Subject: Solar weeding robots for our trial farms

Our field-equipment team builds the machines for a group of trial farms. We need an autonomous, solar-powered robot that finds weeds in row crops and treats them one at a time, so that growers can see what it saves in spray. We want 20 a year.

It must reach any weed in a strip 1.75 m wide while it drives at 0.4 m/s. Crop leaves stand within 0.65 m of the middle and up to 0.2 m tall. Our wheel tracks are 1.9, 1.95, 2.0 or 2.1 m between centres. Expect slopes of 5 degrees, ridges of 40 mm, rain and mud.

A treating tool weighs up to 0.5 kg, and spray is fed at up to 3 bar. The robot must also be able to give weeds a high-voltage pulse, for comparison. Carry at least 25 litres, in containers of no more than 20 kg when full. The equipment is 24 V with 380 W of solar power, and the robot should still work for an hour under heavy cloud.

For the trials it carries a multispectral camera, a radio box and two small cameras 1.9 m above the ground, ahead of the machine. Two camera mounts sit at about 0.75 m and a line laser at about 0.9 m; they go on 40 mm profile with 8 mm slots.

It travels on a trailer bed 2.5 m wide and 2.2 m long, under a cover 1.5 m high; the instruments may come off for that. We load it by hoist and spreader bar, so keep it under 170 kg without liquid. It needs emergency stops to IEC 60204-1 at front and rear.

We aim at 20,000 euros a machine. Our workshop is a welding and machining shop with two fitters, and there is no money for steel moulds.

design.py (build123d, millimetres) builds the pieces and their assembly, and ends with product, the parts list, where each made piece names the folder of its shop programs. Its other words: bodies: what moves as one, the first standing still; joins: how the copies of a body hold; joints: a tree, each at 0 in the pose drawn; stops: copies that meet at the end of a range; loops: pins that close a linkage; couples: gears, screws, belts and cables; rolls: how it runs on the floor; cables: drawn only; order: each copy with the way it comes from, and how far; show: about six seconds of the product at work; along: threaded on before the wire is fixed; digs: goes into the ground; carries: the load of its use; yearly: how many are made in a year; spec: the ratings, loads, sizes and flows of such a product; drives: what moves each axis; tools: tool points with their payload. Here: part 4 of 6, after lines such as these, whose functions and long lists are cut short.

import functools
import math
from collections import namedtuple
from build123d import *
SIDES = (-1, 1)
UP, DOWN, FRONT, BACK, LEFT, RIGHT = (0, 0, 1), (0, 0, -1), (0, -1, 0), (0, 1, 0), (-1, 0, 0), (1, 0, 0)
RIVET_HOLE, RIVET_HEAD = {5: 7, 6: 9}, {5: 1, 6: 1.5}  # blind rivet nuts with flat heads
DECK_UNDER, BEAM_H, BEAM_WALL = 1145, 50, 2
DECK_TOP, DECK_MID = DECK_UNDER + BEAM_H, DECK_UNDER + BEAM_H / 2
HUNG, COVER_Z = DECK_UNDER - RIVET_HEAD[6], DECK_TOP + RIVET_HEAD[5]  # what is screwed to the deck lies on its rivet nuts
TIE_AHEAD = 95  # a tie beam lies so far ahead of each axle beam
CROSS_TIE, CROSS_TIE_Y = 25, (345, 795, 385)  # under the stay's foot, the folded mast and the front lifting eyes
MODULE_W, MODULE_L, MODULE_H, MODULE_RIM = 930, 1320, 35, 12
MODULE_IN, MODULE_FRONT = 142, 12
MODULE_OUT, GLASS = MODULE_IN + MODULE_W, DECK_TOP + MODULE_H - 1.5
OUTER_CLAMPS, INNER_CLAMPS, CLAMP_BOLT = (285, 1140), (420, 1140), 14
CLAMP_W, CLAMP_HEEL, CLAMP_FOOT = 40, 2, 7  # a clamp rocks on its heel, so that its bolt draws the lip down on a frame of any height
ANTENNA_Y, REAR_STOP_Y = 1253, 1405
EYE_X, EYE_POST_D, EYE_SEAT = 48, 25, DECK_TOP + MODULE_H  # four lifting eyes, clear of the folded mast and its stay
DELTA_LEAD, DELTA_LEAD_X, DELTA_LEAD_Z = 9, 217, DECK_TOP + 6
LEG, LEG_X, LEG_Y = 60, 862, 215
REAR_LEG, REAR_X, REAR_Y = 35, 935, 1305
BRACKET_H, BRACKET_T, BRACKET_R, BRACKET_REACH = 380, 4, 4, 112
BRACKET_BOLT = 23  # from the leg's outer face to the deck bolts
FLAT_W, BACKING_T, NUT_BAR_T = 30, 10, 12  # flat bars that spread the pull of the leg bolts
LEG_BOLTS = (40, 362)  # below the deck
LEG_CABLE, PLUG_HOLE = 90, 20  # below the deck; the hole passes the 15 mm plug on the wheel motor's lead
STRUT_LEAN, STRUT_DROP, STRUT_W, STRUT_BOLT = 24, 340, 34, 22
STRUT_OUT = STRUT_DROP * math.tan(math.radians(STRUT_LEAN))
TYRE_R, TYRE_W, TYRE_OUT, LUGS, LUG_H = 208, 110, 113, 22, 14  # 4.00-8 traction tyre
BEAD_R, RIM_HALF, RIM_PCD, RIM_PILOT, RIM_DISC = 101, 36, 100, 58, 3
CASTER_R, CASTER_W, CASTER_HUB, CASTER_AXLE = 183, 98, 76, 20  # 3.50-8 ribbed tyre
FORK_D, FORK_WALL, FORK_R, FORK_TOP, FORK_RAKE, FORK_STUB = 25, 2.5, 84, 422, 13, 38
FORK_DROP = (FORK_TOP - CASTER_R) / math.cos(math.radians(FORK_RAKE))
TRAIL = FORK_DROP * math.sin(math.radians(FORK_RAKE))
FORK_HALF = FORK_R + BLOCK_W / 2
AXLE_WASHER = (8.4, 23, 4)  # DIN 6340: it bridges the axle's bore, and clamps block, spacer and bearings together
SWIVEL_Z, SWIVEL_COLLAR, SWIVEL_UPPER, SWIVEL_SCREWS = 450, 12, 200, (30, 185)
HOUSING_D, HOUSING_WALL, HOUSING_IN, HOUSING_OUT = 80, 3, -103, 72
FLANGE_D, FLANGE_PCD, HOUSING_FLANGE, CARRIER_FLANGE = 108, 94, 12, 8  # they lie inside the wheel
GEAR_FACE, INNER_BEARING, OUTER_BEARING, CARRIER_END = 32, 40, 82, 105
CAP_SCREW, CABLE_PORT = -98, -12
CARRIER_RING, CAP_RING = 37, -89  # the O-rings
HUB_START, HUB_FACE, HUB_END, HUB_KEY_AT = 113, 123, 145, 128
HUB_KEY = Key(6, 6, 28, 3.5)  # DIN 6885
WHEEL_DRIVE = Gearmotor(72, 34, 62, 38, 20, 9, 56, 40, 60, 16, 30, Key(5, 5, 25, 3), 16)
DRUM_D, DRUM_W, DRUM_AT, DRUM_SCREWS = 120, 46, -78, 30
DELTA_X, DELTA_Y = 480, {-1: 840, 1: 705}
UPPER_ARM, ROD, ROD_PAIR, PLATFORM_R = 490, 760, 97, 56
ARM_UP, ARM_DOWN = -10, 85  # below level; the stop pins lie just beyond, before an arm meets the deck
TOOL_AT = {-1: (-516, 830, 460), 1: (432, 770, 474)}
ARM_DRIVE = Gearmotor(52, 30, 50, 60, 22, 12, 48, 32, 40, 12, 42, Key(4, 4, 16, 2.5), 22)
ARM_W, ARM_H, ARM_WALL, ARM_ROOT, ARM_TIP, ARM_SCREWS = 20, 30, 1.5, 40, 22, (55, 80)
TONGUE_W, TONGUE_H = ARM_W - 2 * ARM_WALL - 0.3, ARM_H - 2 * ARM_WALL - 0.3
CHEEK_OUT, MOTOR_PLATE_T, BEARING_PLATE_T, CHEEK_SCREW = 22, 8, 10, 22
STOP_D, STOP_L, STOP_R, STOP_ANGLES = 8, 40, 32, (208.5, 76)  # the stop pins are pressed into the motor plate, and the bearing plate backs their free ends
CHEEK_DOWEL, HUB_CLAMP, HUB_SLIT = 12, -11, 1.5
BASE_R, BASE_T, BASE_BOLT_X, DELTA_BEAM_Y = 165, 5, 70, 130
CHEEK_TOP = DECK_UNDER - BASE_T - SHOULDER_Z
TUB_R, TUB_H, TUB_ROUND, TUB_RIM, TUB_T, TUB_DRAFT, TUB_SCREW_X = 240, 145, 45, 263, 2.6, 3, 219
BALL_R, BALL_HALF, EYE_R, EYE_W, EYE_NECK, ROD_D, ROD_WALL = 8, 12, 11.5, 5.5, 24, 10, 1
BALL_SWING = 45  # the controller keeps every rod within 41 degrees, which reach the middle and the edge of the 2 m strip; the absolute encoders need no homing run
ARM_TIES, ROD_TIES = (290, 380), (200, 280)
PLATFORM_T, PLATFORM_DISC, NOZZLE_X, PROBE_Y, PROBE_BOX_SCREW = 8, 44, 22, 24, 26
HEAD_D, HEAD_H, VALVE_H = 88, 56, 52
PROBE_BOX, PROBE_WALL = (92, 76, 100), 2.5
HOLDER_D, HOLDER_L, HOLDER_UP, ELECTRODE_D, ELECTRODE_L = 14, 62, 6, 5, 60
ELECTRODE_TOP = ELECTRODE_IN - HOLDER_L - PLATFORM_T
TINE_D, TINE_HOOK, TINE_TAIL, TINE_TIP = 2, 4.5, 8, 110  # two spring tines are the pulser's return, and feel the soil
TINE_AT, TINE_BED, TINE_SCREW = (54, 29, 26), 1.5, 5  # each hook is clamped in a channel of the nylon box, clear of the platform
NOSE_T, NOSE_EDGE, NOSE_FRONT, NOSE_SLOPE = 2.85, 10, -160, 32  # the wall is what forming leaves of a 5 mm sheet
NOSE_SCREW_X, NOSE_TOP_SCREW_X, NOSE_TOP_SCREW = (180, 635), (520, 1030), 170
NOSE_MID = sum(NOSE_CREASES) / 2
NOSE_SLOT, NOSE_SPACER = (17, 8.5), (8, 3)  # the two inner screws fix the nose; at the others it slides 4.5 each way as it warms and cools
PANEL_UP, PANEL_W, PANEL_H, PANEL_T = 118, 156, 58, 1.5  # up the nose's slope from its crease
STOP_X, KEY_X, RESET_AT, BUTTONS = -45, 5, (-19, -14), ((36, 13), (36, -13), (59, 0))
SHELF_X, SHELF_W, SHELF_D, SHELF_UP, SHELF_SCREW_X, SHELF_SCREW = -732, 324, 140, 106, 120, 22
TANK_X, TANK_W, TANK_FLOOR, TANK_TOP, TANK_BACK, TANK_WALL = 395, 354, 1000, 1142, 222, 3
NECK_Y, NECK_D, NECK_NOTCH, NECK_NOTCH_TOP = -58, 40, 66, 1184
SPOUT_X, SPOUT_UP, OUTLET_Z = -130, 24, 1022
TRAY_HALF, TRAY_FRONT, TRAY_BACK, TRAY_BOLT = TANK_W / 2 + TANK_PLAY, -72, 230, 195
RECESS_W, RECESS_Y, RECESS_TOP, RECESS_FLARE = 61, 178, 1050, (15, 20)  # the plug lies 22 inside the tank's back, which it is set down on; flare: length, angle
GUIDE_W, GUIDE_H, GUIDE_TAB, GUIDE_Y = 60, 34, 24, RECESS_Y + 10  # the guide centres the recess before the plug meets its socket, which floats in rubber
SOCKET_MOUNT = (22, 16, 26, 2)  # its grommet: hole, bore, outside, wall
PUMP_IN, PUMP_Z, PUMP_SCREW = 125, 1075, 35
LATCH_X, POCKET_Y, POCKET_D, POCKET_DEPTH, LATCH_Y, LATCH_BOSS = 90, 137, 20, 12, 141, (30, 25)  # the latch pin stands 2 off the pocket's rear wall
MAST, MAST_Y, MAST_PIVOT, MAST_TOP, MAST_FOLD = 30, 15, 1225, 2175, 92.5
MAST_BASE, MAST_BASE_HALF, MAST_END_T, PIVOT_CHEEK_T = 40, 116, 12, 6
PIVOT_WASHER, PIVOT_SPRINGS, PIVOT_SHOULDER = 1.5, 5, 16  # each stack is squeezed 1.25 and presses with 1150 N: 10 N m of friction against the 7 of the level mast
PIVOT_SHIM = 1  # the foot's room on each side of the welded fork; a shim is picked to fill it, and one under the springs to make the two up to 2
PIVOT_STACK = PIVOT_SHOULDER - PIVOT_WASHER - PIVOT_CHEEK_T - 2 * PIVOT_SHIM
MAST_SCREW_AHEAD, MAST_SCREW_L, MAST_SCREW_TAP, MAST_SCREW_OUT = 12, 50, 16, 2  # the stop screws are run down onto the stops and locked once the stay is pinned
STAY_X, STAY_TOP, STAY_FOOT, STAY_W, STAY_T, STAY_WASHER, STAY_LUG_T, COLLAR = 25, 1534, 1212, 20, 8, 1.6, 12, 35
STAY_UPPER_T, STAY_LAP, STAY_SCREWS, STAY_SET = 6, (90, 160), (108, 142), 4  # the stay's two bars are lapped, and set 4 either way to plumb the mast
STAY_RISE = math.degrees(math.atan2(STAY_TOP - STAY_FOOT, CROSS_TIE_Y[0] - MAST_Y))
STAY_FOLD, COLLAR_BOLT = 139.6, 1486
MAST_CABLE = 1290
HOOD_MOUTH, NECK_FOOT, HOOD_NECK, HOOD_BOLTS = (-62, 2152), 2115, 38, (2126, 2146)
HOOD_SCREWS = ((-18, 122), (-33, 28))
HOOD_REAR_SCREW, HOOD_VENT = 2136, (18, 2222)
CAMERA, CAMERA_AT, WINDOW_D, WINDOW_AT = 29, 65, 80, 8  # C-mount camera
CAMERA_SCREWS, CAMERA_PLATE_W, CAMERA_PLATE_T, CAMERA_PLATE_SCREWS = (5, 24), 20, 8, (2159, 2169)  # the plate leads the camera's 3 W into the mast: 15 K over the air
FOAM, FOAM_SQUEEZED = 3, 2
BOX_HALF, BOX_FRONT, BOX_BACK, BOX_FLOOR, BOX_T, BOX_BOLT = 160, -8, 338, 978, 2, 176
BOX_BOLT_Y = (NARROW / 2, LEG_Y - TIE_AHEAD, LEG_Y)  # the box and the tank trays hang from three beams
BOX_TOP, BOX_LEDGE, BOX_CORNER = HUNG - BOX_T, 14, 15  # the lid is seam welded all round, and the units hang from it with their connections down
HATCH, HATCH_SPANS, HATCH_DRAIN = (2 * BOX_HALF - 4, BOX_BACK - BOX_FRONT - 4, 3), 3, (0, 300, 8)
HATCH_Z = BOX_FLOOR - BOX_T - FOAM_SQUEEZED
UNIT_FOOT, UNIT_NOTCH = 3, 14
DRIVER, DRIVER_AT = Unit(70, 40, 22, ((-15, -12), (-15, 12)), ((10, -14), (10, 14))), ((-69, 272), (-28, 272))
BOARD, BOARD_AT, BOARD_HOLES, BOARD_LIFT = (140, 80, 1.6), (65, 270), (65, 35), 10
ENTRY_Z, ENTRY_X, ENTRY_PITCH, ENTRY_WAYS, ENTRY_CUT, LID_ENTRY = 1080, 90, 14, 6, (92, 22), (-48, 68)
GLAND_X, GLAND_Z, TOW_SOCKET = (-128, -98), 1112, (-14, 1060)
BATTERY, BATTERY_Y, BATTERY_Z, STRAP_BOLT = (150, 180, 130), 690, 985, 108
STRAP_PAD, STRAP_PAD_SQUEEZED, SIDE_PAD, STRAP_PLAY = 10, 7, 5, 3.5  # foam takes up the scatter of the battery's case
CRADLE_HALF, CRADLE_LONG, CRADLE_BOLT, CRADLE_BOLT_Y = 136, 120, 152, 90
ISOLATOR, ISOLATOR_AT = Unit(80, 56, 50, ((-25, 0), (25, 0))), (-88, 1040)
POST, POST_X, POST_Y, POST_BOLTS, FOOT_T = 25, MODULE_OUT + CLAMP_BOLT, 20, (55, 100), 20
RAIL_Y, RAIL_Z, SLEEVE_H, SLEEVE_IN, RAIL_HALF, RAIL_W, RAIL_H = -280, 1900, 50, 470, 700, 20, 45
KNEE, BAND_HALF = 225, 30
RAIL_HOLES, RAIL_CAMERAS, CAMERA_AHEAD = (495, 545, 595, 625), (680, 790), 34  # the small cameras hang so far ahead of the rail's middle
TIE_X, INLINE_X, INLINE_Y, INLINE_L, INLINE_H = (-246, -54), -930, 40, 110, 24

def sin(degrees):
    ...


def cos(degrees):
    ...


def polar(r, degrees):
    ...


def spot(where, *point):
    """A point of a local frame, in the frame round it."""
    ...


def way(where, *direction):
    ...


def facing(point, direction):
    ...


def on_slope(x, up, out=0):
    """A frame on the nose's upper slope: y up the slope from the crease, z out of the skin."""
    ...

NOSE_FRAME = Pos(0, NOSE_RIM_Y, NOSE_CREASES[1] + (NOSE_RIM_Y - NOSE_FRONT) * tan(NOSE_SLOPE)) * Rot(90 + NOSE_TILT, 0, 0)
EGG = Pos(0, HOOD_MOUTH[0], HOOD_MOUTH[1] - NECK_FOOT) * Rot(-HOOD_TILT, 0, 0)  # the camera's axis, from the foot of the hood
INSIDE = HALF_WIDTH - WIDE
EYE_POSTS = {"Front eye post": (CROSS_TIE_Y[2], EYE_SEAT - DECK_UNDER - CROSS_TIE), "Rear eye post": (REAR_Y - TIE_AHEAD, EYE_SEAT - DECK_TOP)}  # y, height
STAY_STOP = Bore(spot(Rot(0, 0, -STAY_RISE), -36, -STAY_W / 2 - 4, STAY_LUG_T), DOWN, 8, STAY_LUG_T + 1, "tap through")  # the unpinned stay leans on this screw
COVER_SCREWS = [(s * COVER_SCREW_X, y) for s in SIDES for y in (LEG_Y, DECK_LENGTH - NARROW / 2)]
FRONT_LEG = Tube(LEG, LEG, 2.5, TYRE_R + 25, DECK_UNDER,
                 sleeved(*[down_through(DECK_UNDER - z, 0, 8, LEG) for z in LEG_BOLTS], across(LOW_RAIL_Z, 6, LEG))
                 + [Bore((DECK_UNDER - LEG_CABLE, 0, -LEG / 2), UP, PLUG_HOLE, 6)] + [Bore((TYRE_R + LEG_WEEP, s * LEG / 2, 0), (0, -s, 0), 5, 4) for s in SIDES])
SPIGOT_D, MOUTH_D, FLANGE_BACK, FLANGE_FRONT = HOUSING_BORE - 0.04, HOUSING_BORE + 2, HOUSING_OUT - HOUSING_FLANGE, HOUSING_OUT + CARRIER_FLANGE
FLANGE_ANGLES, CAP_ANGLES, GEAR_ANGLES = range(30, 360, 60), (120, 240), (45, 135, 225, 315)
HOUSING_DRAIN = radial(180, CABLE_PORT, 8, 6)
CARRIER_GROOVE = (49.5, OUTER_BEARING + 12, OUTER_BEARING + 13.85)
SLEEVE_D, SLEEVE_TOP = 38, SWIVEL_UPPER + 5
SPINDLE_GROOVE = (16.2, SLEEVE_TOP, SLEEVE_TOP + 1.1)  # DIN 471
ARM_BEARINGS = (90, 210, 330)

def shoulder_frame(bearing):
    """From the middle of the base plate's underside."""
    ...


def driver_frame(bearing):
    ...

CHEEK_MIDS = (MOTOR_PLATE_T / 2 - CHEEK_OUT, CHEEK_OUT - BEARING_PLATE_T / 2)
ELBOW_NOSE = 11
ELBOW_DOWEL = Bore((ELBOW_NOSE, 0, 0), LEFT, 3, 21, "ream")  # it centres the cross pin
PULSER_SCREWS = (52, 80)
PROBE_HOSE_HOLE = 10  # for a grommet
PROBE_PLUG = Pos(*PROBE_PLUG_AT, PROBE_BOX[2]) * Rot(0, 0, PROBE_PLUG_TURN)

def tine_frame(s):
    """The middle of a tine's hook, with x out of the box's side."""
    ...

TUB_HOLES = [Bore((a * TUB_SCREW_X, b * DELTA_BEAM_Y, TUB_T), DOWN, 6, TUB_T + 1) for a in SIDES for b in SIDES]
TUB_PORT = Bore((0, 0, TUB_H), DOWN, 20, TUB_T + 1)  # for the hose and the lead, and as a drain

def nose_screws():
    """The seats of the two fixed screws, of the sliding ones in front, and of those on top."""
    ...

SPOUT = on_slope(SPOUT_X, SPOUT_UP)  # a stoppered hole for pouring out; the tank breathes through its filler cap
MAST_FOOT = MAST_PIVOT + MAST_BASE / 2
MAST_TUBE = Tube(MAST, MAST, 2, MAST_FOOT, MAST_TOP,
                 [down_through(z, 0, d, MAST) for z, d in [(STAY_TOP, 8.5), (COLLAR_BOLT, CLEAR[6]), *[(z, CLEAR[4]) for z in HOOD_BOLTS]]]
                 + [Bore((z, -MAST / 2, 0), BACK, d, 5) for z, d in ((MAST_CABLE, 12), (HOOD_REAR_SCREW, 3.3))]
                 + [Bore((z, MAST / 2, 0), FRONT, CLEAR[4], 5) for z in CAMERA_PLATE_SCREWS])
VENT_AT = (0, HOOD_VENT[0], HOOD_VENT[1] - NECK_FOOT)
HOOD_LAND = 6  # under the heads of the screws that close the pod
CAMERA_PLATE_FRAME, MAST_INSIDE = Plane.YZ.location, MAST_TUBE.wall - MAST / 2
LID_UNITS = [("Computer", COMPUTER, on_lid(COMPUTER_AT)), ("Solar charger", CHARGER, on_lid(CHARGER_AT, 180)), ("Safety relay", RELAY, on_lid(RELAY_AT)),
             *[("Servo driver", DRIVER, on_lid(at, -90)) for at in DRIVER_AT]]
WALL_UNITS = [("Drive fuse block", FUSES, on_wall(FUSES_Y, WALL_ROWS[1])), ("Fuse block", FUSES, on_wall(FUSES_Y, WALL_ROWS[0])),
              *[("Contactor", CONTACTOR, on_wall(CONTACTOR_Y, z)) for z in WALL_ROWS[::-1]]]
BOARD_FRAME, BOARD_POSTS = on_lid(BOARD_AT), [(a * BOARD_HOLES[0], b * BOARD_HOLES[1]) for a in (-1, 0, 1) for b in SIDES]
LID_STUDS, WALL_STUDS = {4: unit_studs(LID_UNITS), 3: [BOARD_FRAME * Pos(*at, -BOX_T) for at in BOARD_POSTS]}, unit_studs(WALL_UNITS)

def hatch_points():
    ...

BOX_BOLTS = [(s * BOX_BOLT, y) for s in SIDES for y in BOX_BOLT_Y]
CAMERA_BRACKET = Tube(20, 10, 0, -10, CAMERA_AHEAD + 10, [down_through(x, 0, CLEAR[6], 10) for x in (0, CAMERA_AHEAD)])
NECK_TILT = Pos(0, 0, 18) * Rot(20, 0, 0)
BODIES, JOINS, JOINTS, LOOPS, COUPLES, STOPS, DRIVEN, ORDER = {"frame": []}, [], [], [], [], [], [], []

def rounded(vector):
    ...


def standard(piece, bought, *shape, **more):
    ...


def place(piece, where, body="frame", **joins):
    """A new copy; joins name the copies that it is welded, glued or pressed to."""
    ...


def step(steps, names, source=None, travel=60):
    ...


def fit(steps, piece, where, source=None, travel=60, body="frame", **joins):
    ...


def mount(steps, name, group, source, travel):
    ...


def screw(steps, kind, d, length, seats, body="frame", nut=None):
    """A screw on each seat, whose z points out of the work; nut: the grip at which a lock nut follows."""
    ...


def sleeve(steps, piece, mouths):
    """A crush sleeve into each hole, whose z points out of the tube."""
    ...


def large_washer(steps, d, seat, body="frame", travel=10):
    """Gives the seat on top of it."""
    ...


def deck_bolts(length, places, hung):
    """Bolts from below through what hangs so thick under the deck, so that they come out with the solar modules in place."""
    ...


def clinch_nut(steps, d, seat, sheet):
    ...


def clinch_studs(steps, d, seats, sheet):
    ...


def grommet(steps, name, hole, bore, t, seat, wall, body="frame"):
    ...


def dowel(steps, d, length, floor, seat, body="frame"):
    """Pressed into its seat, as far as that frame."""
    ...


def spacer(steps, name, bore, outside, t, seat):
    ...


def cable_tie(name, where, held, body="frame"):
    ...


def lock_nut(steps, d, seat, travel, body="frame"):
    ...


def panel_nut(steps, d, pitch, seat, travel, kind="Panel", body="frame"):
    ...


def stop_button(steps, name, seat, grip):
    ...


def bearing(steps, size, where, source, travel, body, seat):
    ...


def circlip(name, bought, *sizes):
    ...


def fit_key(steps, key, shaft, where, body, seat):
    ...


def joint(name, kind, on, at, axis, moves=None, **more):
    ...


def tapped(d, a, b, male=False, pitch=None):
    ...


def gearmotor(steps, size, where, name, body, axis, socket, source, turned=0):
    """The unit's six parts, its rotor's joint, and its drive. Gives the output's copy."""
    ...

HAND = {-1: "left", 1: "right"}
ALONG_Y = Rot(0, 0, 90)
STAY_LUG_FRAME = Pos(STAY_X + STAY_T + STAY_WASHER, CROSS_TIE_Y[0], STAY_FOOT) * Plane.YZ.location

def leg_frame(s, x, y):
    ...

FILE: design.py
def hang_leg(steps, s, end, x, y, leg):
    """Bracket and strut go on the leg, and the whole goes under the deck."""
    outer, inner = s * (x + leg / 2), s * (x - leg / 2)
    sleeve(steps, "Front leg sleeve" if end == "front" else "Caster leg sleeve", [facing((outer, y, DECK_UNDER - z), (s, 0, 0)) for z in LEG_BOLTS])
    fit(steps, f"{HAND[s].title()} {end} bracket", Plane((outer, y, DECK_UNDER), x_dir=(0, s, 0), z_dir=(s, 0, 0)).location, (s, 0, 0), 80)
    fit(steps, "Leg strut", Plane((inner, y, DECK_UNDER - STRUT_DROP), x_dir=(0, -s, 0), z_dir=(-s, 0, 0)).location * Rot(STRUT_LEAN, 0, 0), (-s, 0, 0))
    upper, lower = (facing((outer + s * BRACKET_T, y, DECK_UNDER - z), (s, 0, 0)) for z in LEG_BOLTS)
    screw(steps, "Bolt", 8, leg + 20, [upper], nut=BRACKET_T + leg)
    fit(steps, "Strut pad", Plane((inner - s * (2 + BACKING_T / 2), y, DECK_UNDER - LEG_BOLTS[1]), x_dir=DOWN, z_dir=(-s, 0, 0)).location, (-s, 0, 0), 40)
    screw(steps, "Bolt", 8, leg + 30, [lower], nut=BRACKET_T + leg + 2 + BACKING_T)
    mount(ORDER, f"{HAND[s]} {end} leg", steps, DOWN, 60)
    seat, pad = outer + s * BRACKET_BOLT, inner - s * (STRUT_OUT + STRUT_BOLT)
    fit(ORDER, "Nut bar", Pos(seat, y, DECK_TOP + NUT_BAR_T / 2) * ALONG_Y, UP, 10)
    fit(ORDER, "Backing bar", Pos(seat, y, DECK_UNDER - BRACKET_T - BACKING_T / 2) * ALONG_Y, (s, 0, 0), 40)
    screw(ORDER, "Bolt", 8, 75, [facing((seat, y - ahead, DECK_UNDER - BRACKET_T - BACKING_T), DOWN) for ahead in (0, TIE_AHEAD)])
    fit(ORDER, "Strut pad", Pos(pad, y, DECK_UNDER - 2 - BACKING_T / 2) * Rot(0, 0, 90 + 90 * s), (-s, 0, 0), 40)
    deck_bolts(75, [(pad, y)], 2 + BACKING_T)


def build_drive(s):
    body, steps, inner_steps = HAND[s] + " wheel", [], []
    axle, out, inward = leg_frame(s, LEG_X, LEG_Y) * Pos(TYRE_R, 0, 0), (s, 0, 0), (-s, 0, 0)
    at = lambda z: axle * Pos(0, 0, z)
    rim_seat = lambda a, z, d=HOUSING_D: axle * facing((*polar(d / 2, a), z), (*polar(1, a), 0))
    carrier = fit(inner_steps, "Bearing carrier", axle)
    fit(inner_steps, "Housing seal", at(CARRIER_RING), inward, 10)
    rings = [bearing(inner_steps, 6005, at(INNER_BEARING), out, 70, body, carrier)]
    fit(inner_steps, "Bearing spacer", at(INNER_BEARING + 12), out)
    rings.append(bearing(inner_steps, 6005, at(OUTER_BEARING), out, 30, body, carrier))
    fit(inner_steps, circlip("Bore circlip 47", "bore circlip DIN 472 47 x 1.75, groove 49.5 x 1.85", 41, 49.5, 1.75), at(CARRIER_GROOVE[1]), out, 20, snap=carrier)
    shaft = fit(inner_steps, "Wheel shaft", axle, out, 80, body, press=rings)
    fit(inner_steps, "Shaft seal", at(CARRIER_END - 1) * Rot(180, 0, 0), out, 55, press=carrier)
    fit(inner_steps, circlip("Shaft circlip 25", "shaft circlip DIN 471 25 x 1.2, groove 23.9 x 1.3", 23.9, 29.9, 1.2), at(INNER_BEARING - 1.2), inward, 15, body, snap=shaft)
    unit = []
    output = gearmotor(unit, "wheel", at(GEAR_FACE), body, body, RIGHT, 0, None)
    fit_key(unit, WHEEL_DRIVE.key, WHEEL_DRIVE.shaft, at(GEAR_FACE + WHEEL_DRIVE.key_at), body, output)
    mount(inner_steps, body + " gearmotor", unit, inward, 40)  # the key drives; the seat has anti-fretting paste, so the gearmotor draws off once its four screws are out
    for seat in [at(CARRIER_END) * Pos(*polar(WHEEL_DRIVE.pcd / 2, a)) for a in GEAR_ANGLES]:
        fit(inner_steps, standard("Bonded washer M5", "bonded washer M5, 5.7 x 10 x 1, nitrile lip", "washer", 5.7, 10, 1, material="zinc steel", finish="zinc steel"), seat, out, 10)
        screw(inner_steps, "Cap screw", 5, 85, [seat * Pos(0, 0, 1)])

    leg = fit(steps, "Front leg", leg_frame(s, LEG_X, LEG_Y))
    housing = fit(steps, "Drive housing", axle, DOWN, weld=leg)
    dowel(steps, 6, 16, at(HOUSING_OUT - 9) * Pos(FLANGE_PCD / 2, 0), housing)
    grommet(steps, "Leg", PLUG_HOLE, 7, FRONT_LEG.wall, facing((s * (LEG_X - LEG / 2), LEG_Y, DECK_UNDER - LEG_CABLE), inward), leg)
    fit(steps, "Leg plug", Pos(s * LEG_X, LEG_Y, DECK_UNDER - 22), UP, 30, press=leg)
    mount(steps, body + " cartridge", inner_steps, out, 180)  # the motor's lead is drawn up the leg as the cartridge goes in
    screw(steps, "Cap screw", 6, 20, [at(FLANGE_FRONT) * Pos(*polar(FLANGE_PCD / 2, a)) for a in FLANGE_ANGLES])
    valve = standard("Drain valve", f"push-in duckbill drain valve {HOUSING_DRAIN.d}", "grommet", HOUSING_DRAIN.d, 3, 12, HOUSING_WALL, material="silicone", finish="black rubber")
    fit(steps, valve, rim_seat(180, CABLE_PORT), DOWN, 10, snap=housing)
    if s < 0:
        fit(steps, "Trial drum", at(DRUM_AT), inward, 80)
        screw(steps, "Set screw", 8, 16, [rim_seat(a, DRUM_AT + DRUM_SCREWS, HOUSING_D + 32) for a in (90, 180)])
        screw(steps, "Button screw", 5, 10, [rim_seat(0, DRUM_AT + DRUM_SCREWS, DRUM_D)])
    cap = []
    fit(cap, "Housing cap", axle)
    fit(cap, "Housing seal", at(CAP_RING), out, 10)
    mount(steps, body + " cap", cap, inward, 25)
    screw(steps, "Button screw", 4, 10, [rim_seat(a, CAP_SCREW) for a in CAP_ANGLES])
    fit_key(steps, HUB_KEY, 20, at(HUB_KEY_AT), body, shaft)
    fit(steps, "Wheel hub", axle, out, 70, body)
    fit(steps, standard("Shaft end washer", "shaft end washer 8.4 x 36 x 4", "washer", 8.4, 36, 4, material="zinc steel", finish="zinc steel"), at(HUB_END), out, 10, body)
    screw(steps, "Bolt", 8, 20, [at(HUB_END + 4)], body)
    hang_leg(steps, s, "front", LEG_X, LEG_Y, LEG)
    tyre = place("Drive tyre", Plane(spot(axle, 0, 0, TYRE_OUT), x_dir=DOWN, z_dir=LEFT).location, body)
    step(ORDER, [place("Drive rim", at(TYRE_OUT), body), tyre], out, 120)
    screw(ORDER, "Bolt", 10, 16, [at(HUB_FACE + RIM_DISC) * Pos(*polar(RIM_PCD / 2, a)) for a in GEAR_ANGLES], body)
    joint(body, "hinge", "frame", spot(axle, 0, 0, OUTER_BEARING), RIGHT)


def build_caster(s):
    body, wheel, steps, yoke = HAND[s] + " swivel", HAND[s] + " caster", [], []
    x, hands = s * REAR_X, SIDES if s < 0 else (-1,)  # the left fork is a whole hoop, the right one half
    swivel, crown = Pos(x, REAR_Y, SWIVEL_Z), Pos(x, REAR_Y, FORK_TOP) * Rot(FORK_RAKE, 0, 0)
    on_axle = lambda off, k=1: facing((x + off, REAR_Y + TRAIL, CASTER_R), (k, 0, 0))
    hoop = fit(yoke, "Hoop fork" if s < 0 else "Half fork", crown, body=body)
    spindle = fit(yoke, "Swivel spindle", swivel, UP, 70, body, weld=hoop)
    for k in hands:
        fit(yoke, "Axle block", crown * Plane((k * FORK_R, 0, -FORK_DROP), x_dir=UP, z_dir=RIGHT).location, DOWN, 20, body, weld=hoop)
    shank = swivel * Rot(0, 0, 180 - 90 * s)
    sleeve = fit(steps, "Swivel sleeve", shank)
    rings = [bearing(steps, 6803, swivel * Pos(0, 0, SWIVEL_UPPER), UP, 15, body, sleeve), bearing(steps, 6804, swivel, DOWN, 15, body, sleeve)]
    mount(steps, HAND[s] + " fork", yoke, DOWN, SLEEVE_TOP + 15)
    JOINS.extend([ring, spindle, how] for ring, how in zip(rings, ("glue", "press")))  # the upper ring slips on, with retaining compound
    fit(steps, circlip("Shaft circlip 17", "shaft circlip DIN 471 17 x 1, groove 16.2 x 1.1", 16.2, 20.8, 1), swivel * Pos(0, 0, SPINDLE_GROOVE[1]), UP, 10, body, snap=spindle)
    fit(steps, "Caster leg", leg_frame(s, REAR_X, REAR_Y), UP, SLEEVE_TOP)
    screw(steps, "Button screw", 5, 8, [large_washer(steps, 5, shank * Rot(0, 0, a) * facing((REAR_LEG / 2, 0, z), RIGHT)) for z in SWIVEL_SCREWS for a in (0, 90)])
    hub = []
    step(hub, [place("Caster bearings", on_axle(0), body), place("Caster rim", on_axle(0, s), wheel), place("Caster tyre", on_axle(0), wheel)])
    for k in hands:
        fit(hub, "Axle spacer", on_axle(k * CASTER_HUB / 2, k), (k, 0, 0), 30, body)
    mount(steps, wheel, hub, BACK, 260)
    fit(steps, "Long axle" if s < 0 else "Short axle", on_axle(0.5 - FORK_HALF), LEFT, 200, body)
    washer = standard("Axle washer", "heavy washer DIN 6340 M8, {} x {} x {}, hardened and tempered".format(*AXLE_WASHER), "washer", *AXLE_WASHER, material="steel C45", finish="zinc steel")
    for k, off in ((-1, FORK_HALF), (1, FORK_HALF if s < 0 else CASTER_HUB / 2)):
        fit(steps, washer, on_axle(k * off, k), (k, 0, 0), 10, body)
        screw(steps, "Button screw", 8, 16, [on_axle(k * (off + AXLE_WASHER[2]), k)], body)
    hang_leg(steps, s, "rear", REAR_X, REAR_Y, REAR_LEG)
    joint(body, "hinge", "frame", spot(swivel, 0, 0, 4), UP)
    joint(wheel, "hinge", body, spot(on_axle(0), 0, 0, 0), RIGHT)


def delta_frame(s):
    return Pos(s * DELTA_X, DELTA_Y[s], DECK_UNDER - BASE_T) * Rot(0, 0, 90 - 90 * s)


def tool_frame(s):
    return Pos(*TOOL_AT[s]) * Rot(0, 0, 90 - 90 * s)


def chain(s, bearing, shift=(0, 0, 0)):
    """A shoulder's frame, how far its arm hangs below level, and the middle of its platform bar."""
    shoulder, wrist = delta_frame(s) * shoulder_frame(bearing), spot(Pos(*shift) * tool_frame(s), *polar(PLATFORM_R, bearing))
    x, y, z = spot(shoulder.inverse(), *wrist)
    opening = math.acos((x * x + y * y + z * z + UPPER_ARM ** 2 - ROD ** 2) / (2 * UPPER_ARM * math.hypot(x, y)))
    return shoulder, math.degrees(math.atan2(-y, x) - opening), wrist


def build_delta_base(s):
    steps, base = [], delta_frame(s)
    fit(steps, "Delta base", base)
    for n, bearing_angle in enumerate(ARM_BEARINGS, 1):
        shoulder, drop, _ = chain(s, bearing_angle)
        name, body, unit = f"{HAND[s]} shoulder {n}", f"{HAND[s]} arm {n}", []
        arm, out = shoulder * Rot(0, 0, -drop), way(shoulder, *UP)
        plate = fit(unit, "Motor plate", shoulder * Pos(0, 0, -CHEEK_OUT))
        for angle in STOP_ANGLES:
            fit(unit, "Stop pin", shoulder * Pos(*polar(STOP_R, angle), -CHEEK_OUT), out, 15, press=plate)  # m6 in H7, with retaining compound
        for k in SIDES:
            dowel(unit, 4, 12, shoulder * facing((k * CHEEK_DOWEL, CHEEK_TOP - 7.5, CHEEK_MIDS[0]), BACK), plate)
        output = gearmotor(unit, "arm", shoulder * Pos(0, 0, -CHEEK_OUT), name, body, way(shoulder, *DOWN), 90, way(shoulder, *DOWN), -drop)
        screw(unit, "Button screw", 5, 16, [shoulder * Pos(*polar(ARM_DRIVE.pcd / 2, a), MOTOR_PLATE_T - CHEEK_OUT) for a in GEAR_ANGLES])
        fit_key(unit, ARM_DRIVE.key, ARM_DRIVE.shaft, arm, body, output)
        fit(unit, "Arm hub", arm, out, 35, body, clamp=output)
        fit(unit, "Hub spacer", shoulder * Pos(0, 0, TONGUE_W / 2), out, 15, body)
        cheek = []
        outboard = fit(cheek, "Bearing plate", shoulder * Pos(0, 0, CHEEK_OUT) * Rot(0, 180, 0))
        JOINS.append([bearing(cheek, 6001, shoulder * Pos(0, 0, CHEEK_OUT - BEARING_PLATE_T), way(shoulder, *DOWN), 15, body, outboard), output, "glue"])
        mount(unit, name + " bearing", cheek, out, 20)
        screw(unit, "Cap screw", 6, 25, [arm * facing((HUB_CLAMP, -ARM_H / 2, 0), FRONT)], body)
        mount(steps, name + " drive", unit, DOWN, 40)
        screw(steps, "Cap screw", 5, 16, [shoulder * facing((k * CHEEK_SCREW, CHEEK_TOP + BASE_T, z), BACK) for k in SIDES for z in CHEEK_MIDS])
        driver = base * driver_frame(bearing_angle)
        fit(steps, "Servo driver", driver, way(driver, *RIGHT), 100)
        screw(steps, "Button screw", 4, 12, [driver * facing((*tap, -BASE_T), DOWN) for tap in DRIVER.taps])
        joint(name, "hinge", "frame", spot(shoulder, 0, 0, 0), way(shoulder, *DOWN), body, range=[round(ARM_UP - drop, 1), round(ARM_DOWN - drop, 1)])
    mount(ORDER, HAND[s] + " delta base", steps, DOWN, 60)
    deck_bolts(70, [spot(base, a * BASE_BOLT_X, b * DELTA_BEAM_Y)[:2] for a in SIDES for b in SIDES], BASE_T)
    tub = base * Pos(0, 0, BASE_T - RIVET_HEAD[5]) * Rot(0, 180, 0)  # with the arms hanging, it slides down them for service
    grommet(ORDER, "Tub", TUB_PORT.d, 15, TUB_T, tub * Pos(*TUB_PORT.at), fit(ORDER, "Delta tub", tub, DOWN, 160))
    screw(ORDER, "Button screw", 5, 20, [large_washer(ORDER, 5, tub * Pos(*hole.at)) for hole in TUB_HOLES])


def build_tool(s):
    body, steps = HAND[s] + " platform", []
    top, under = tool_frame(s) * Pos(0, 0, PLATFORM_T / 2), lambda x, y: tool_frame(s) * facing((x, y, -PLATFORM_T / 2), DOWN)
    fit(steps, "Platform", tool_frame(s), body=body)
    fit(steps, "Dosing valve", top, UP, 20, body)
    for k in SIDES:
        fit(steps, "Nozzle", under(k * NOZZLE_X, 0), DOWN, 20, body)
    if s > 0:
        fit(steps, "Head cover", top, UP, 60, body)
    else:
        fit(steps, standard("Fitting spacer", "nylon spacer 10.2 x 16 x 4", "washer", 10.2, 16, HEAD_H - VALVE_H, material="PA6", finish="white plastic"), top * Pos(0, 0, VALVE_H), UP, 10, body)
    fit(steps, "Hose fitting", top * Pos(0, 0, HEAD_H), UP, 15, body)
    if s < 0:  # the trial's electrode and its box stand in place of the round cover
        on_probe = lambda z, direction=UP: top * facing((0, PROBE_Y, z), direction)
        holder = fit(steps, "Probe holder", on_probe(-PLATFORM_T), DOWN, 20, body)
        fit(steps, "Holder clip", on_probe(0), way(top, *LEFT), 20, body, snap=holder)
        fit(steps, "Electrode", on_probe(ELECTRODE_TOP), DOWN, 20, body)
        lock_nut(steps, ELECTRODE_D, on_probe(-PLATFORM_T - HOLDER_L, DOWN), 50, body)
        box = []
        roof = fit(box, "Probe box", top, body=body)
        grommet(box, "Hose", PROBE_HOSE_HOLE, 6, PROBE_WALL, top * Pos(0, 0, PROBE_BOX[2]), roof, body)
        fit(box, "Probe plug", top * PROBE_PLUG, UP, 15, body)
        panel_nut(box, 12, 1, top * PROBE_PLUG * facing((0, 0, -PROBE_WALL), DOWN), 100, body=body)
        fit(box, "Pulser", top, DOWN, 100, body)
        screw(box, "Button screw", 4, 10, [top * facing((0, PROBE_BOX[1] / 2, z), BACK) for z in PULSER_SCREWS], body)
        for hook in (top * tine_frame(k) for k in SIDES):
            fit(box, "Return tine", hook, way(hook, *RIGHT), 10, body)
            screw(box, "Button screw", TINE_SCREW, 20, [large_washer(box, TINE_SCREW, hook * facing((TINE_D / 2, 0, 0), RIGHT), body)], body)
            lock_nut(box, TINE_SCREW, hook * facing((PROBE_BOX[0] / 2 - PROBE_WALL - TINE_AT[0], 0, 0), LEFT), 9, body)
        mount(steps, "probe box", box, UP, 90)
        screw(steps, "Tapping screw", 2.9, 16, [under(k * PROBE_BOX_SCREW, -PROBE_BOX_SCREW) for k in SIDES], body)
    mount(ORDER, body, steps, DOWN, 60)


def rod_frames(s, bearing_angle, k):
    """The two eyes of a forearm rod, z toward each other."""
    shoulder, drop, wrist = chain(s, bearing_angle)
    pin = Vector(way(shoulder, *UP))
    ends = [Vector(p) + pin * k * ROD_PAIR / 2 for p in (spot(shoulder, *polar(UPPER_ARM, -drop)), wrist)]
    run = (ends[1] - ends[0]).normalized()
    return [Plane(end, x_dir=pin - run * pin.dot(run), z_dir=run * towards).location for end, towards in zip(ends, (1, -1))]


def build_delta_links(s):
    build_tool(s)
    swing = {"tilt": [-BALL_SWING, BALL_SWING], "lean": [-BALL_SWING, BALL_SWING], "turn": [-90, 90]}
    for n, bearing_angle in enumerate(ARM_BEARINGS, 1):
        shoulder, drop, _ = chain(s, bearing_angle)
        body, platform, steps = f"{HAND[s]} arm {n}", HAND[s] + " platform", []
        arm = shoulder * Rot(0, 0, -drop)
        elbow = arm * Pos(UPPER_ARM, 0, 0)
        tube = fit(steps, "Upper arm", arm, body=body)
        tip = fit(steps, "Elbow block", elbow, way(arm, *RIGHT), 35, body, glue=tube)
        fit(steps, "Elbow pin", elbow, way(arm, *UP), 55, body, glue=tip)
        dowel(steps, ELBOW_DOWEL.d, 20, elbow * facing((ELBOW_NOSE - 20, 0, 0), RIGHT), tip, body)
        mount(ORDER, body, steps, way(arm, *RIGHT), 58)
        screw(ORDER, "Button screw", 5, 12, [arm * facing((x, -ARM_H / 2, 0), FRONT) for x in ARM_SCREWS], body)
        for x in ARM_TIES * (n == 1):
            cable_tie("Arm tie", arm * Pos(x, 0, 0), tube, body)
        for k, letter in zip(SIDES, "ab"):
            rod, steps, outward = f"{HAND[s]} rod {n}{letter}", [], way(shoulder, 0, 0, k)
            eyes = rod_frames(s, bearing_angle, k)
            tube = fit(steps, "Forearm rod", eyes[0] * Pos(0, 0, EYE_NECK), body=rod)
            for eye, carrier in zip(eyes, (body, platform)):
                step(steps, [place("Rod eye", eye, rod, glue=tube), place("Rod ball", facing(eye.position, outward), carrier)], way(eye, *DOWN), 25)
            mount(ORDER, rod, steps, outward, 12)
            for eye, carrier in zip(eyes, (body, platform)):
                screw(ORDER, "Cap screw", 4, 30, [facing(eye.position, outward) * Pos(0, 0, BALL_HALF)], carrier)
            for z in ROD_TIES * ((n, letter) == (1, "b")):
                cable_tie("Rod tie", eyes[0] * Plane((0, 0, z), x_dir=UP, z_dir=BACK).location, tube, rod)
            joint(f"{HAND[s]} elbow {n}{letter}", "ball", body, eyes[0].position, outward, rod, range=swing)
            if (n, letter) == (1, "a"):
                joint(HAND[s] + " wrist", "ball", rod, eyes[1].position, outward, platform, range=swing)
            else:
                LOOPS.append({"between": [rod, platform], "at": rounded(eyes[1].position), "axis": rounded(outward), "type": "ball"})


ENTRIES = {"front": facing((ENTRY_X, BOX_FRONT - BOX_T, ENTRY_Z), UP) * Rot(90, 0, 0), "lid": Pos(*LID_ENTRY, HUNG),
           **{s: Pos(s * ENTRY_X, BOX_BACK + BOX_T, ENTRY_Z) * Rot(-90, 0, 0) * Rot(0, 0, 90 - 90 * s) for s in SIDES}}
ENTRY_CABLES = {"front": (4, 4, 4, 4, 4, 4), "lid": (4, 6, 4, 0, 0, 4), -1: (4, 7, DELTA_LEAD, 6, 4, 4), 1: (4, 7, DELTA_LEAD, 0, 4, 4)}  # the halves close round leads that have their plugs on


def entry(steps, key, wall):
    piece = standard(HAND.get(key, key).title() + " entry grommet", "split six-way grommet 92 x 22 with strain relief, IP65", "entry_grommet", *ENTRY_CABLES[key], material="rubber EPDM", finish="black rubber")
    fit(steps, piece, ENTRIES[key], way(ENTRIES[key], *UP), 10, snap=wall)


def build_electronics():
    steps, roof, out = [], [], BOX_TOP - BOX_FLOOR + 20

    def from_below(*moves):
        """The last piece comes in through the open floor, and then by these moves in reverse."""
        steps[-1] = {"put": steps[-1]["put"], "path": [*map(rounded, moves), [0, 0, -out]]}

    box = fit(steps, "Electronics box", Pos(0, 0, BOX_FLOOR - BOX_T))
    for at in hatch_points():
        clinch_nut(steps, 5, Pos(*at, BOX_FLOOR), box)
    clinch_studs(steps, 4, WALL_STUDS, box)
    corners = [fit(steps, "Box corner", Pos(*corner) * Rot(0, 0, 90 * k), UP, 170, weld=box)
               for k, corner in enumerate(((-BOX_HALF, BOX_FRONT), (BOX_HALF, BOX_FRONT), (BOX_HALF, BOX_BACK), (-BOX_HALF, BOX_BACK)))]
    lid = fit(roof, "Box lid", Pos(0, 0, BOX_TOP))
    for d, seats in LID_STUDS.items():
        clinch_studs(roof, d, seats, lid)
    mount(steps, "lid", roof, UP, 20)
    JOINS.extend([lid, other, "weld"] for other in (box, *corners))
    for key in ENTRIES:  # once the box is coated
        entry(steps, key, lid if key == "lid" else box)
    for piece, (x, z), d, pitch, nut in [("Tow socket", TOW_SOCKET, 12, 1, "Panel")] + [("Cable gland", (x, GLAND_Z), 16, 1.5, "Gland") for x in GLAND_X]:
        fit(steps, piece, facing((x, BOX_BACK + BOX_T, z), BACK), BACK, 30)
        panel_nut(steps, d, pitch, facing((x, BOX_BACK, z), FRONT), 15, nut)
        from_below((0, -40, 0), (20, 0, 0))
    for piece, unit, where in WALL_UNITS + LID_UNITS:
        fit(steps, piece, where)
        from_below(way(where, 0, 0, 70))
        for foot in unit.feet:
            lock_nut(steps, 4, where * Pos(*foot, UNIT_FOOT), 10)
            from_below(way(where, 0, 0, 70))
    post = standard("Board post", "hexagon standoff M3 x 10, female-female, brass", "hex_sleeve", 3, BOARD_LIFT, material="brass", finish="nickel", threads=[tapped(3, (0, 0, 0), (0, 0, BOARD_LIFT))])
    for at in BOARD_POSTS:
        fit(steps, post, BOARD_FRAME * Pos(*at), DOWN, out)
    fit(steps, "Control board", BOARD_FRAME * Pos(0, 0, BOARD_LIFT), DOWN, out)
    screw(steps, "Cap screw", 3, 6, [BOARD_FRAME * Pos(*at, BOARD_LIFT + BOARD[2]) for at in BOARD_POSTS])
    mount(ORDER, "electronics", steps, DOWN, 60)
    screw(ORDER, "Cap screw", 6, 20, [facing((*at, BOX_TOP - BOX_T), DOWN) for at in BOX_BOLTS])


def build_hatch():
    """It closes the box once every lead is plugged in, and carries nothing."""
    steps, top = [], Pos(0, 0, HATCH_Z)
    hatch = fit(steps, "Service hatch", top * Pos(0, 0, -HATCH[2]))
    fit(steps, "Hatch gasket", top, UP, 10, glue=hatch)
    fit(steps, "Drain valve", top * facing((*HATCH_DRAIN[:2], -HATCH[2]), DOWN), DOWN, 10, snap=hatch)
    for at in hatch_points():
        spacer(steps, "Hatch spacer", 5.3, 10, FOAM_SQUEEZED, top * Pos(*at))
    mount(ORDER, "hatch", steps, DOWN, 40)
    screw(ORDER, "Button screw", 5, 10, [top * facing((*at, -HATCH[2]), DOWN) for at in hatch_points()])


ISOLATOR_FRAME = Pos(ISOLATOR_AT[0], BATTERY_Y - CRADLE_LONG - 4, ISOLATOR_AT[1]) * Rot(90, 0, 0)


def build_cradle():
    steps = []
    fit(steps, "Battery cradle", Pos(0, BATTERY_Y, BATTERY_Z - 2))
    fit(steps, "Battery isolator", ISOLATOR_FRAME, FRONT, 20)
    screw(steps, "Button screw", 4, 10, [ISOLATOR_FRAME * facing((*tap, -2), DOWN) for tap in ISOLATOR.taps])
    mount(ORDER, "cradle", steps, DOWN, 200)
    screw(ORDER, "Cap screw", 6, 20, [facing((a * CRADLE_BOLT, BATTERY_Y + b * CRADLE_BOLT_Y, HUNG - 2), DOWN) for a in SIDES for b in SIDES])


def build_battery():
    """With its two screws out, the battery still stands in its cradle."""
    pack, floor = [], Pos(0, BATTERY_Y, BATTERY_Z)
    over = floor * Pos(0, 0, BATTERY[2] + STRAP_PAD_SQUEEZED)
    strap = fit(pack, "Battery strap", over)
    for s in SIDES:
        clinch_nut(pack, 5, floor * Pos(0, s * STRAP_BOLT, 2), strap)
    fit(pack, "Battery pad", over, DOWN, 150, glue=strap)
    step(pack, [place("Side pad", over * Rot(0, 0, 90 * k) * Pos(BATTERY[k % 2] / 2 + STRAP_PLAY, 0), glue=strap) for k in range(4)], DOWN, 150)
    fit(pack, "Battery", floor * Rot(0, 0, 180), DOWN, 160)
    ORDER.extend([{"group": "battery", "steps": pack}, {"put": ["@battery"], "path": [[0, 250, 0], [50, 0, 0], [0, 0, -200]]}])
    screw(ORDER, "Button screw", 5, 8, [floor * facing((0, s * STRAP_BOLT, -2), DOWN) for s in SIDES])

def build_tray(s):
    steps, x = [], s * TANK_X
    inside = lambda off, z: facing((x + off, TRAY_BACK, z), FRONT)
    tray = fit(steps, HAND[s].title() + " tank tray", Pos(x, 0, TANK_FLOOR - 2))
    latch, name = facing((x - s * LATCH_X, LATCH_Y, TANK_FLOOR - 2 - LATCH_BOSS[1]), DOWN), HAND[s] + " latch"
    fit(steps, "Latch boss", Pos(latch.position), DOWN, 10, weld=tray)
    on_guide = lambda behind: Pos(x, GUIDE_Y + behind, OUTLET_Z) * Rot(-90, 0, 0)
    guide = fit(steps, "Tank guide", on_guide(0), FRONT, 30, weld=tray)
    step(steps, [place("Latch body", latch), place("Latch pin", latch, name)], DOWN, 40)
    joint(name, "slide", "frame", latch.position, DOWN, range=[0, 8], holds_by=steps[-1]["put"])
    for screw_x in NOSE_SCREW_X:
        clinch_nut(steps, 6, facing((s * screw_x, NOSE_FRONT + NOSE_T + 2, NOSE_MID), BACK), tray)
    rubber = standard("Socket grommet", "rubber grommet for a 22 mm hole, 22 x 16, 2 mm panel", "grommet", *SOCKET_MOUNT, material="rubber EPDM", finish="black rubber")
    fit(steps, rubber, on_guide(0) * Rot(180, 0, 0), FRONT, 10, snap=guide)
    fit(steps, "Coupling socket", on_guide(-2), FRONT, 30)
    panel_nut(steps, 16, 1, on_guide(4), 20)
    fit(steps, "Pump", Pos(x - s * PUMP_IN, TRAY_BACK + 2, PUMP_Z), BACK, 20)
    screw(steps, "Button screw", 5, 10, [inside(k * PUMP_SCREW - s * PUMP_IN, PUMP_Z) for k in SIDES])
    mount(ORDER, HAND[s] + " tray", steps, DOWN, 60)
    screw(ORDER, "Cap screw", 6, 20, [facing((x + k * TRAY_BOLT, y, HUNG - 2), DOWN) for k in SIDES for y in BOX_BOLT_Y])


def build_nose():
    steps, out = [], way(on_slope(0, 0), *UP)
    on_panel = lambda x, y: on_slope(x, PANEL_UP + y, PANEL_T)
    behind = lambda x, y: on_slope(x, PANEL_UP + y, -NOSE_T) * Rot(180, 0, 0)
    fit(steps, "Nose", NOSE_FRAME)
    fit(steps, "Control panel", on_slope(0, PANEL_UP), out, 20)
    stop_button(steps, "stop button", on_panel(STOP_X, 0), PANEL_T + NOSE_T)
    fit(steps, "Key switch", on_panel(KEY_X, 0), out, 45)
    panel_nut(steps, 22, 1.5, behind(KEY_X, 0), 40)
    for piece, at in [("Reset button", RESET_AT)] + [("Status lamp", at) for at in BUTTONS]:
        fit(steps, piece, on_panel(*at), out, 20)
        panel_nut(steps, 12, 1, behind(*at), 15)
    fit(steps, "Nose shelf", Pos(*spot(on_slope(SHELF_X, SHELF_UP), 0, 0, 0)), out, 20)
    for s in SIDES:
        seat = on_slope(SHELF_X + s * SHELF_SCREW_X, SHELF_UP + SHELF_SCREW, 2)
        screw(steps, "Button screw", 5, 16, [seat])
        lock_nut(steps, 5, large_washer(steps, 5, seat * facing((0, 0, -NOSE_T - 2), DOWN), travel=14), 12)
    mount(ORDER, "nose", steps, FRONT, 260)
    fixed, front, top = nose_screws()
    sliding = lambda d, seats: [spacer(ORDER, f"Nose spacer M{d}", d + 0.2, *NOSE_SPACER, seat * Pos(0, 0, -NOSE_T)) for seat in seats]
    for d, seats in ((6, fixed + sliding(6, front)), (5, sliding(5, top))):
        screw(ORDER, "Button screw", d, 12, [large_washer(ORDER, d, seat) for seat in seats])


def build_tank(s):
    body, steps, where = HAND[s] + " tank", [], Pos(s * TANK_X, 0, 0)
    tank = fit(steps, "Tank", where, body=body)
    neck = where * Pos(0, NECK_Y, TANK_TOP)
    fit(steps, "Filler neck", neck, UP, 10, body, weld=tank)  # spin welded
    plug = fit(steps, "Coupling plug", where * facing((0, RECESS_Y, OUTLET_Z), BACK), BACK, 50, body, weld=tank)  # spin welded
    fit(steps, "Filler cap", neck * NECK_TILT * Pos(0, 0, 44), way(NECK_TILT, *UP), 25, body)
    fit(steps, "Tank stopper" if s > 0 else "Tank plug", where * SPOUT, way(SPOUT, *UP), 15, body, snap=tank)
    mount(ORDER, body, steps, FRONT, 430)
    ORDER[-1]["aside"] = {tank.replace("Tank", "Latch pin"): [0, 0, -8]}
    joint(body, "slide", "frame", (s * TANK_X, 0, TANK_FLOOR), FRONT, range=[0, 410], comes_out=True, after={HAND[s] + " latch": 8})
    STOPS.append({"joint": body, "at": 0, "between": [plug, plug.replace("plug", "socket")]})


def build_spine():
    fit(ORDER, "Spine cover", Pos(0, 0, COVER_Z), UP)
    screw(ORDER, "Button screw", 5, 16, [Pos(*at, COVER_Z + 2) for at in COVER_SCREWS])
    step(ORDER, [place("Lifting eye", Pos(s * EYE_X, y, EYE_SEAT)) for s in SIDES for y, _ in EYE_POSTS.values()], UP, 20)
    stop_button(ORDER, "rear stop button", Pos(0, REAR_STOP_Y, COVER_Z + 2), 2)
    fit(ORDER, "Antenna", Pos(0, ANTENNA_Y, COVER_Z + 2), UP, 20)
    panel_nut(ORDER, 16, 1, facing((0, ANTENNA_Y, COVER_Z), DOWN), 120)


def roof_bolt(x, y, held, length):
    """Holds a foot of that thickness on a lengthwise beam. The right beams are the left ones turned over, and take their sleeves from below."""
    under = facing((x, y, DECK_UNDER), DOWN)
    screw(ORDER, "Bolt", 6, length, [Pos(x, y, DECK_TOP + held)])
    if x > 0:
        sleeve(ORDER, "Side beam sleeve" if x > INSIDE else "Hanger sleeve", [under])
    lock_nut(ORDER, 6, large_washer(ORDER, 6, under, travel=15), 15)


def build_roof():
    for s in SIDES:
        module = Pos(s * (MODULE_IN + MODULE_W / 2), MODULE_FRONT, DECK_TOP)
        step(ORDER, [place("Module frame", module), place("Module laminate", module)], UP, 80)
        for edge, outward, clamps in ((MODULE_IN, -s, INNER_CLAMPS), (MODULE_OUT, s, OUTER_CLAMPS)):
            for y in clamps:
                fit(ORDER, "Module clamp", Pos(s * edge, y, DECK_TOP) * Rot(0, 0, 90 * outward), UP, 50)
                roof_bolt(s * edge + outward * CLAMP_BOLT, y, CLAMP_FOOT, 70)


MAST_HEAD = Pos(0, MAST_Y, NECK_FOOT)


def build_mast():
    steps, body = [], "mast"
    upright, head = leg_frame(1, 0, MAST_Y), MAST_HEAD
    on_pivot = lambda s, out=0: facing((s * (MAST_BASE_HALF + out), MAST_Y, MAST_PIVOT), (s, 0, 0))
    beam = fit(steps, "Mast beam", Pos(0, MAST_Y, MAST_PIVOT), body=body)
    tube = fit(steps, "Mast tube", upright, UP, 20, body, weld=beam)
    for s in SIDES:
        fit(steps, "Mast end", upright * Pos(MAST_PIVOT, 0, s * (MAST_BASE_HALF - MAST_END_T / 2) - MAST_END_T / 2), (s, 0, 0), 20, body, weld=beam)
        fit(steps, "Mast brace", Plane((0, MAST_Y + s * MAST / 2, MAST_FOOT), x_dir=(-s, 0, 0), z_dir=(0, s, 0)).location, (0, s, 0), 20, body, weld=[beam, tube])
    fit(steps, "Mast collar", upright, UP, 720, body, weld=tube)
    lining = standard("Friction washer", f"friction lining washer 10.2 x 28 x {PIVOT_WASHER}", "washer", 10.2, 28, PIVOT_WASHER, material="phenolic laminate", finish="black plastic")
    for n, s in enumerate(SIDES, 1):
        fit(steps, lining, on_pivot(s), (s, 0, 0), 10, body, glue=f"Mast end-{n}")
    grommet(steps, "Mast", 12, 8, MAST_TUBE.wall, facing((0, MAST_Y + MAST / 2, MAST_CABLE), BACK), tube, body)
    screw(steps, "Cap screw", 6, 45, [facing((-COLLAR / 2, MAST_Y, COLLAR_BOLT), LEFT)], body, nut=COLLAR)
    fit(steps, "Camera plate", head * CAMERA_PLATE_FRAME, UP, 30, body)
    screw(steps, "Button screw", 4, 10, [facing((0, MAST_Y - MAST / 2, z), FRONT) for z in CAMERA_PLATE_SCREWS], body)
    fit(steps, "Camera", head * EGG * Pos(0, 0, CAMERA_AT) * Rot(0, 0, -90), way(EGG, *FRONT), 30, body)
    screw(steps, "Cap screw", 3, 12, [head * EGG * facing((0, CAMERA / 2 + CAMERA_PLATE_T, CAMERA_AT + z), BACK) for z in CAMERA_SCREWS], body)
    half = fit(steps, "Left hood", head, LEFT, 40, body)
    window = fit(steps, "Hood window", head * EGG * Pos(0, 0, WINDOW_AT), RIGHT, 60, body, glue=half)
    other = fit(steps, "Right hood", head, RIGHT, 60, body, glue=[half, window])  # the lap and the window are bedded in silicone
    fit(steps, "Hood vent", head * facing(VENT_AT, BACK), BACK, 10, body, glue=[half, other])
    screw(steps, "Tapping screw", 4.2, 9.5, [facing((0, MAST_Y + HOOD_NECK / 2, HOOD_REAR_SCREW), BACK)], body)
    screw(steps, "Cap screw", 4, 45, [facing((HOOD_NECK / 2, MAST_Y, z), RIGHT) for z in HOOD_BOLTS], body, nut=HOOD_NECK)
    screw(steps, "Tapping screw", 2.9, 16, [head * EGG * facing((HOOD_LAND, y, z), RIGHT) for y, z in HOOD_SCREWS], body)
    mount(ORDER, "mast", steps, UP, 60)

    def shoulder_screw(d, length, thread):
        return standard(f"Shoulder screw {d}x{length}", f"shoulder screw {d} x {length}, M{thread}, ISO 7379, 12.9", "shoulder_screw", d, length, thread,
                        material="alloy steel 12.9", finish="blackened steel", threads=[tapped(thread, (0, 0, -2.7), (0, 0, -thread - 5), True)])

    shim = standard("Pivot shim", f"shim ring 10.2 x 28 x {PIVOT_SHIM}, from a set in steps of a tenth", "washer", 10.2, 28, PIVOT_SHIM, material="stainless steel", finish="steel")
    for n, s in enumerate(SIDES, 1):
        fit(ORDER, shim, on_pivot(s, PIVOT_WASHER), UP, 40, glue=f"Pivot cheek-{n}")
        fit(ORDER, shim, on_pivot(s, PIVOT_SHOULDER - PIVOT_STACK - PIVOT_SHIM), (s, 0, 0), 10, glue=f"Pivot cheek-{n}")
        fit(ORDER, "Spring stack", on_pivot(s, PIVOT_SHOULDER - PIVOT_STACK), (s, 0, 0), 10, body)
        fit(ORDER, shoulder_screw(10, PIVOT_SHOULDER, 8), on_pivot(s), (s, 0, 0), 32, body)
    foot = (STAY_X, CROSS_TIE_Y[0], STAY_FOOT)
    rest = screw(ORDER, "Button screw", 8, 20, [STAY_LUG_FRAME * Pos(*STAY_STOP.at)])
    bars, lap = [], Pos(*foot) * Plane.YZ.location * Rot(0, 0, 180 - STAY_RISE)
    lower = fit(bars, "Stay foot", lap, body="stay")
    stay = fit(bars, "Mast stay", lap * Pos(0, 0, -STAY_UPPER_T), LEFT, 10, "stay")
    screw(bars, "Button screw", 5, 16, [large_washer(bars, 5, lap * Pos(x, 0, STAY_T), "stay") for x in STAY_SCREWS], "stay")
    mount(ORDER, "stay", bars, (0, sin(STAY_RISE), cos(STAY_RISE)), 60)
    pivot = facing(STAY_LUG_FRAME.position, LEFT)
    fit(ORDER, standard("Nylon washer M8", "NYLON M8", "washer", 8.4, 16, STAY_WASHER), pivot, BACK, 30)
    fit(ORDER, shoulder_screw(8, 10, 6), pivot, LEFT, 25)
    fit(ORDER, "Stay pin", facing((STAY_X, MAST_Y, STAY_TOP), RIGHT), RIGHT, 60, "stay pin")
    ends = [Pos(s * (MAST_BASE_HALF - MAST_END_T / 2), MAST_Y - MAST_SCREW_AHEAD, MAST_FOOT) for s in SIDES]
    nut = standard("Thin nut M6", "ISO4035 M6", "hex_sleeve", 6, 3, finish="zinc steel")
    for end in ends:
        fit(ORDER, nut, end, UP, 12, body)
    stop = screw(ORDER, "Bolt", 6, MAST_SCREW_L, [end * Pos(0, 0, MAST_SCREW_L - MAST_BASE - MAST_SCREW_OUT) for end in ends], body)
    joint("stay pin", "slide", body, (0, MAST_Y, STAY_TOP), RIGHT, range=[0, 80], comes_out=True)
    joint("stay", "hinge", "frame", foot, LEFT, range=[0, STAY_FOLD], after={"stay pin": 80}, holds_by="hand")
    joint("mast fold", "hinge", "frame", (0, MAST_Y, MAST_PIVOT), LEFT, body, range=[0, MAST_FOLD], after={"stay pin": 80, "stay": STAY_FOLD}, holds_by=["Friction washer-1", "Pivot shim-1"])
    STOPS.extend([{"joint": "stay", "at": 0, "between": [lower, rest]}, {"joint": "stay", "at": STAY_FOLD, "between": [stay, "Spine tie-2"]},
                  {"joint": "mast fold", "at": 0, "between": [stop, "Mast stop-2"]}, {"joint": "mast fold", "at": MAST_FOLD, "between": [tube, "Mast pad-1"]}])


def build_gantry():
    steps, face = [], RAIL_Y - POST / 2
    rail = fit(steps, "Top rail", Pos(0, RAIL_Y, RAIL_Z))
    fit(steps, "Rail band", Pos(0, RAIL_Y, RAIL_Z), RIGHT, RAIL_HALF + 2 * BAND_HALF, weld=rail)
    for s in SIDES:
        side, x = [], s * POST_X
        post = fit(side, "Gantry post", leg_frame(s, POST_X, POST_Y))
        fit(side, "Gantry foot", Pos(x, 0, DECK_TOP + FOOT_T / 2) * ALONG_Y, DOWN, weld=post)
        arm = fit(side, "Gantry arm", Pos(x, 0, RAIL_Z) * ALONG_Y, UP, weld=post)
        fit(side, "Gantry knee", Plane((x, POST_Y - POST / 2, RAIL_Z - POST / 2 - KNEE), x_dir=(0, -1, 1), z_dir=LEFT).location, RIGHT, weld=[post, arm])
        fit(side, "Rail sleeve", Pos(0, RAIL_Y, RAIL_Z) * Rot(0, 0, 90 - 90 * s), FRONT, weld=arm)
        mount(steps, HAND[s] + " gantry", side, (s, 0, 0), 250)
    rear = lambda x: facing((x, RAIL_Y + POST / 2, RAIL_Z), BACK)
    sleeve(steps, "Gantry sleeve", [rear(x) for x in RAIL_HOLES[::3]] + [facing((-x, face, RAIL_Z), FRONT) for x in RAIL_HOLES])
    sleeve(steps, "Hanger sleeve", [Pos(-x, RAIL_Y, RAIL_Z + SLEEVE_H / 2) for x in RAIL_CAMERAS])
    screw(steps, "Bolt", 6, 35, [rear(x) for x in RAIL_HOLES[::3]], nut=POST)
    for piece, holes in (("Spectral camera", RAIL_HOLES[:2]), ("Radio box", RAIL_HOLES[2:])):
        fit(steps, piece, Pos(-sum(holes) / 2, face, RAIL_Z), FRONT, 20)
        screw(steps, "Bolt", 6, 35, [rear(-x) for x in holes])
    for x in RAIL_CAMERAS:
        top = Pos(-x, RAIL_Y, RAIL_Z + SLEEVE_H / 2)
        fit(steps, "Camera bracket", top * Pos(0, 0, CAMERA_BRACKET.h / 2) * Rot(0, 0, -90), UP, 20)
        screw(steps, "Bolt", 6, 70, [top * Pos(0, 0, CAMERA_BRACKET.h)], nut=CAMERA_BRACKET.h + SLEEVE_H)
        fit(steps, "Trial camera", top * Pos(0, -CAMERA_AHEAD, 0), DOWN, 20)
        screw(steps, "Cap screw", 6, 20, [top * Pos(0, -CAMERA_AHEAD, CAMERA_BRACKET.h)])
    mount(ORDER, "gantry", steps, FRONT, 140)
    for s in SIDES:
        for y in POST_BOLTS:
            roof_bolt(s * POST_X, y, FOOT_T, 80)
    for x in TIE_X:
        cable_tie("Rail tie", Pos(x, RAIL_Y, RAIL_Z), rail)
    fit(ORDER, "Inline plug", Pos(INLINE_X, INLINE_Y, GLASS), UP, rests="Module laminate-1")
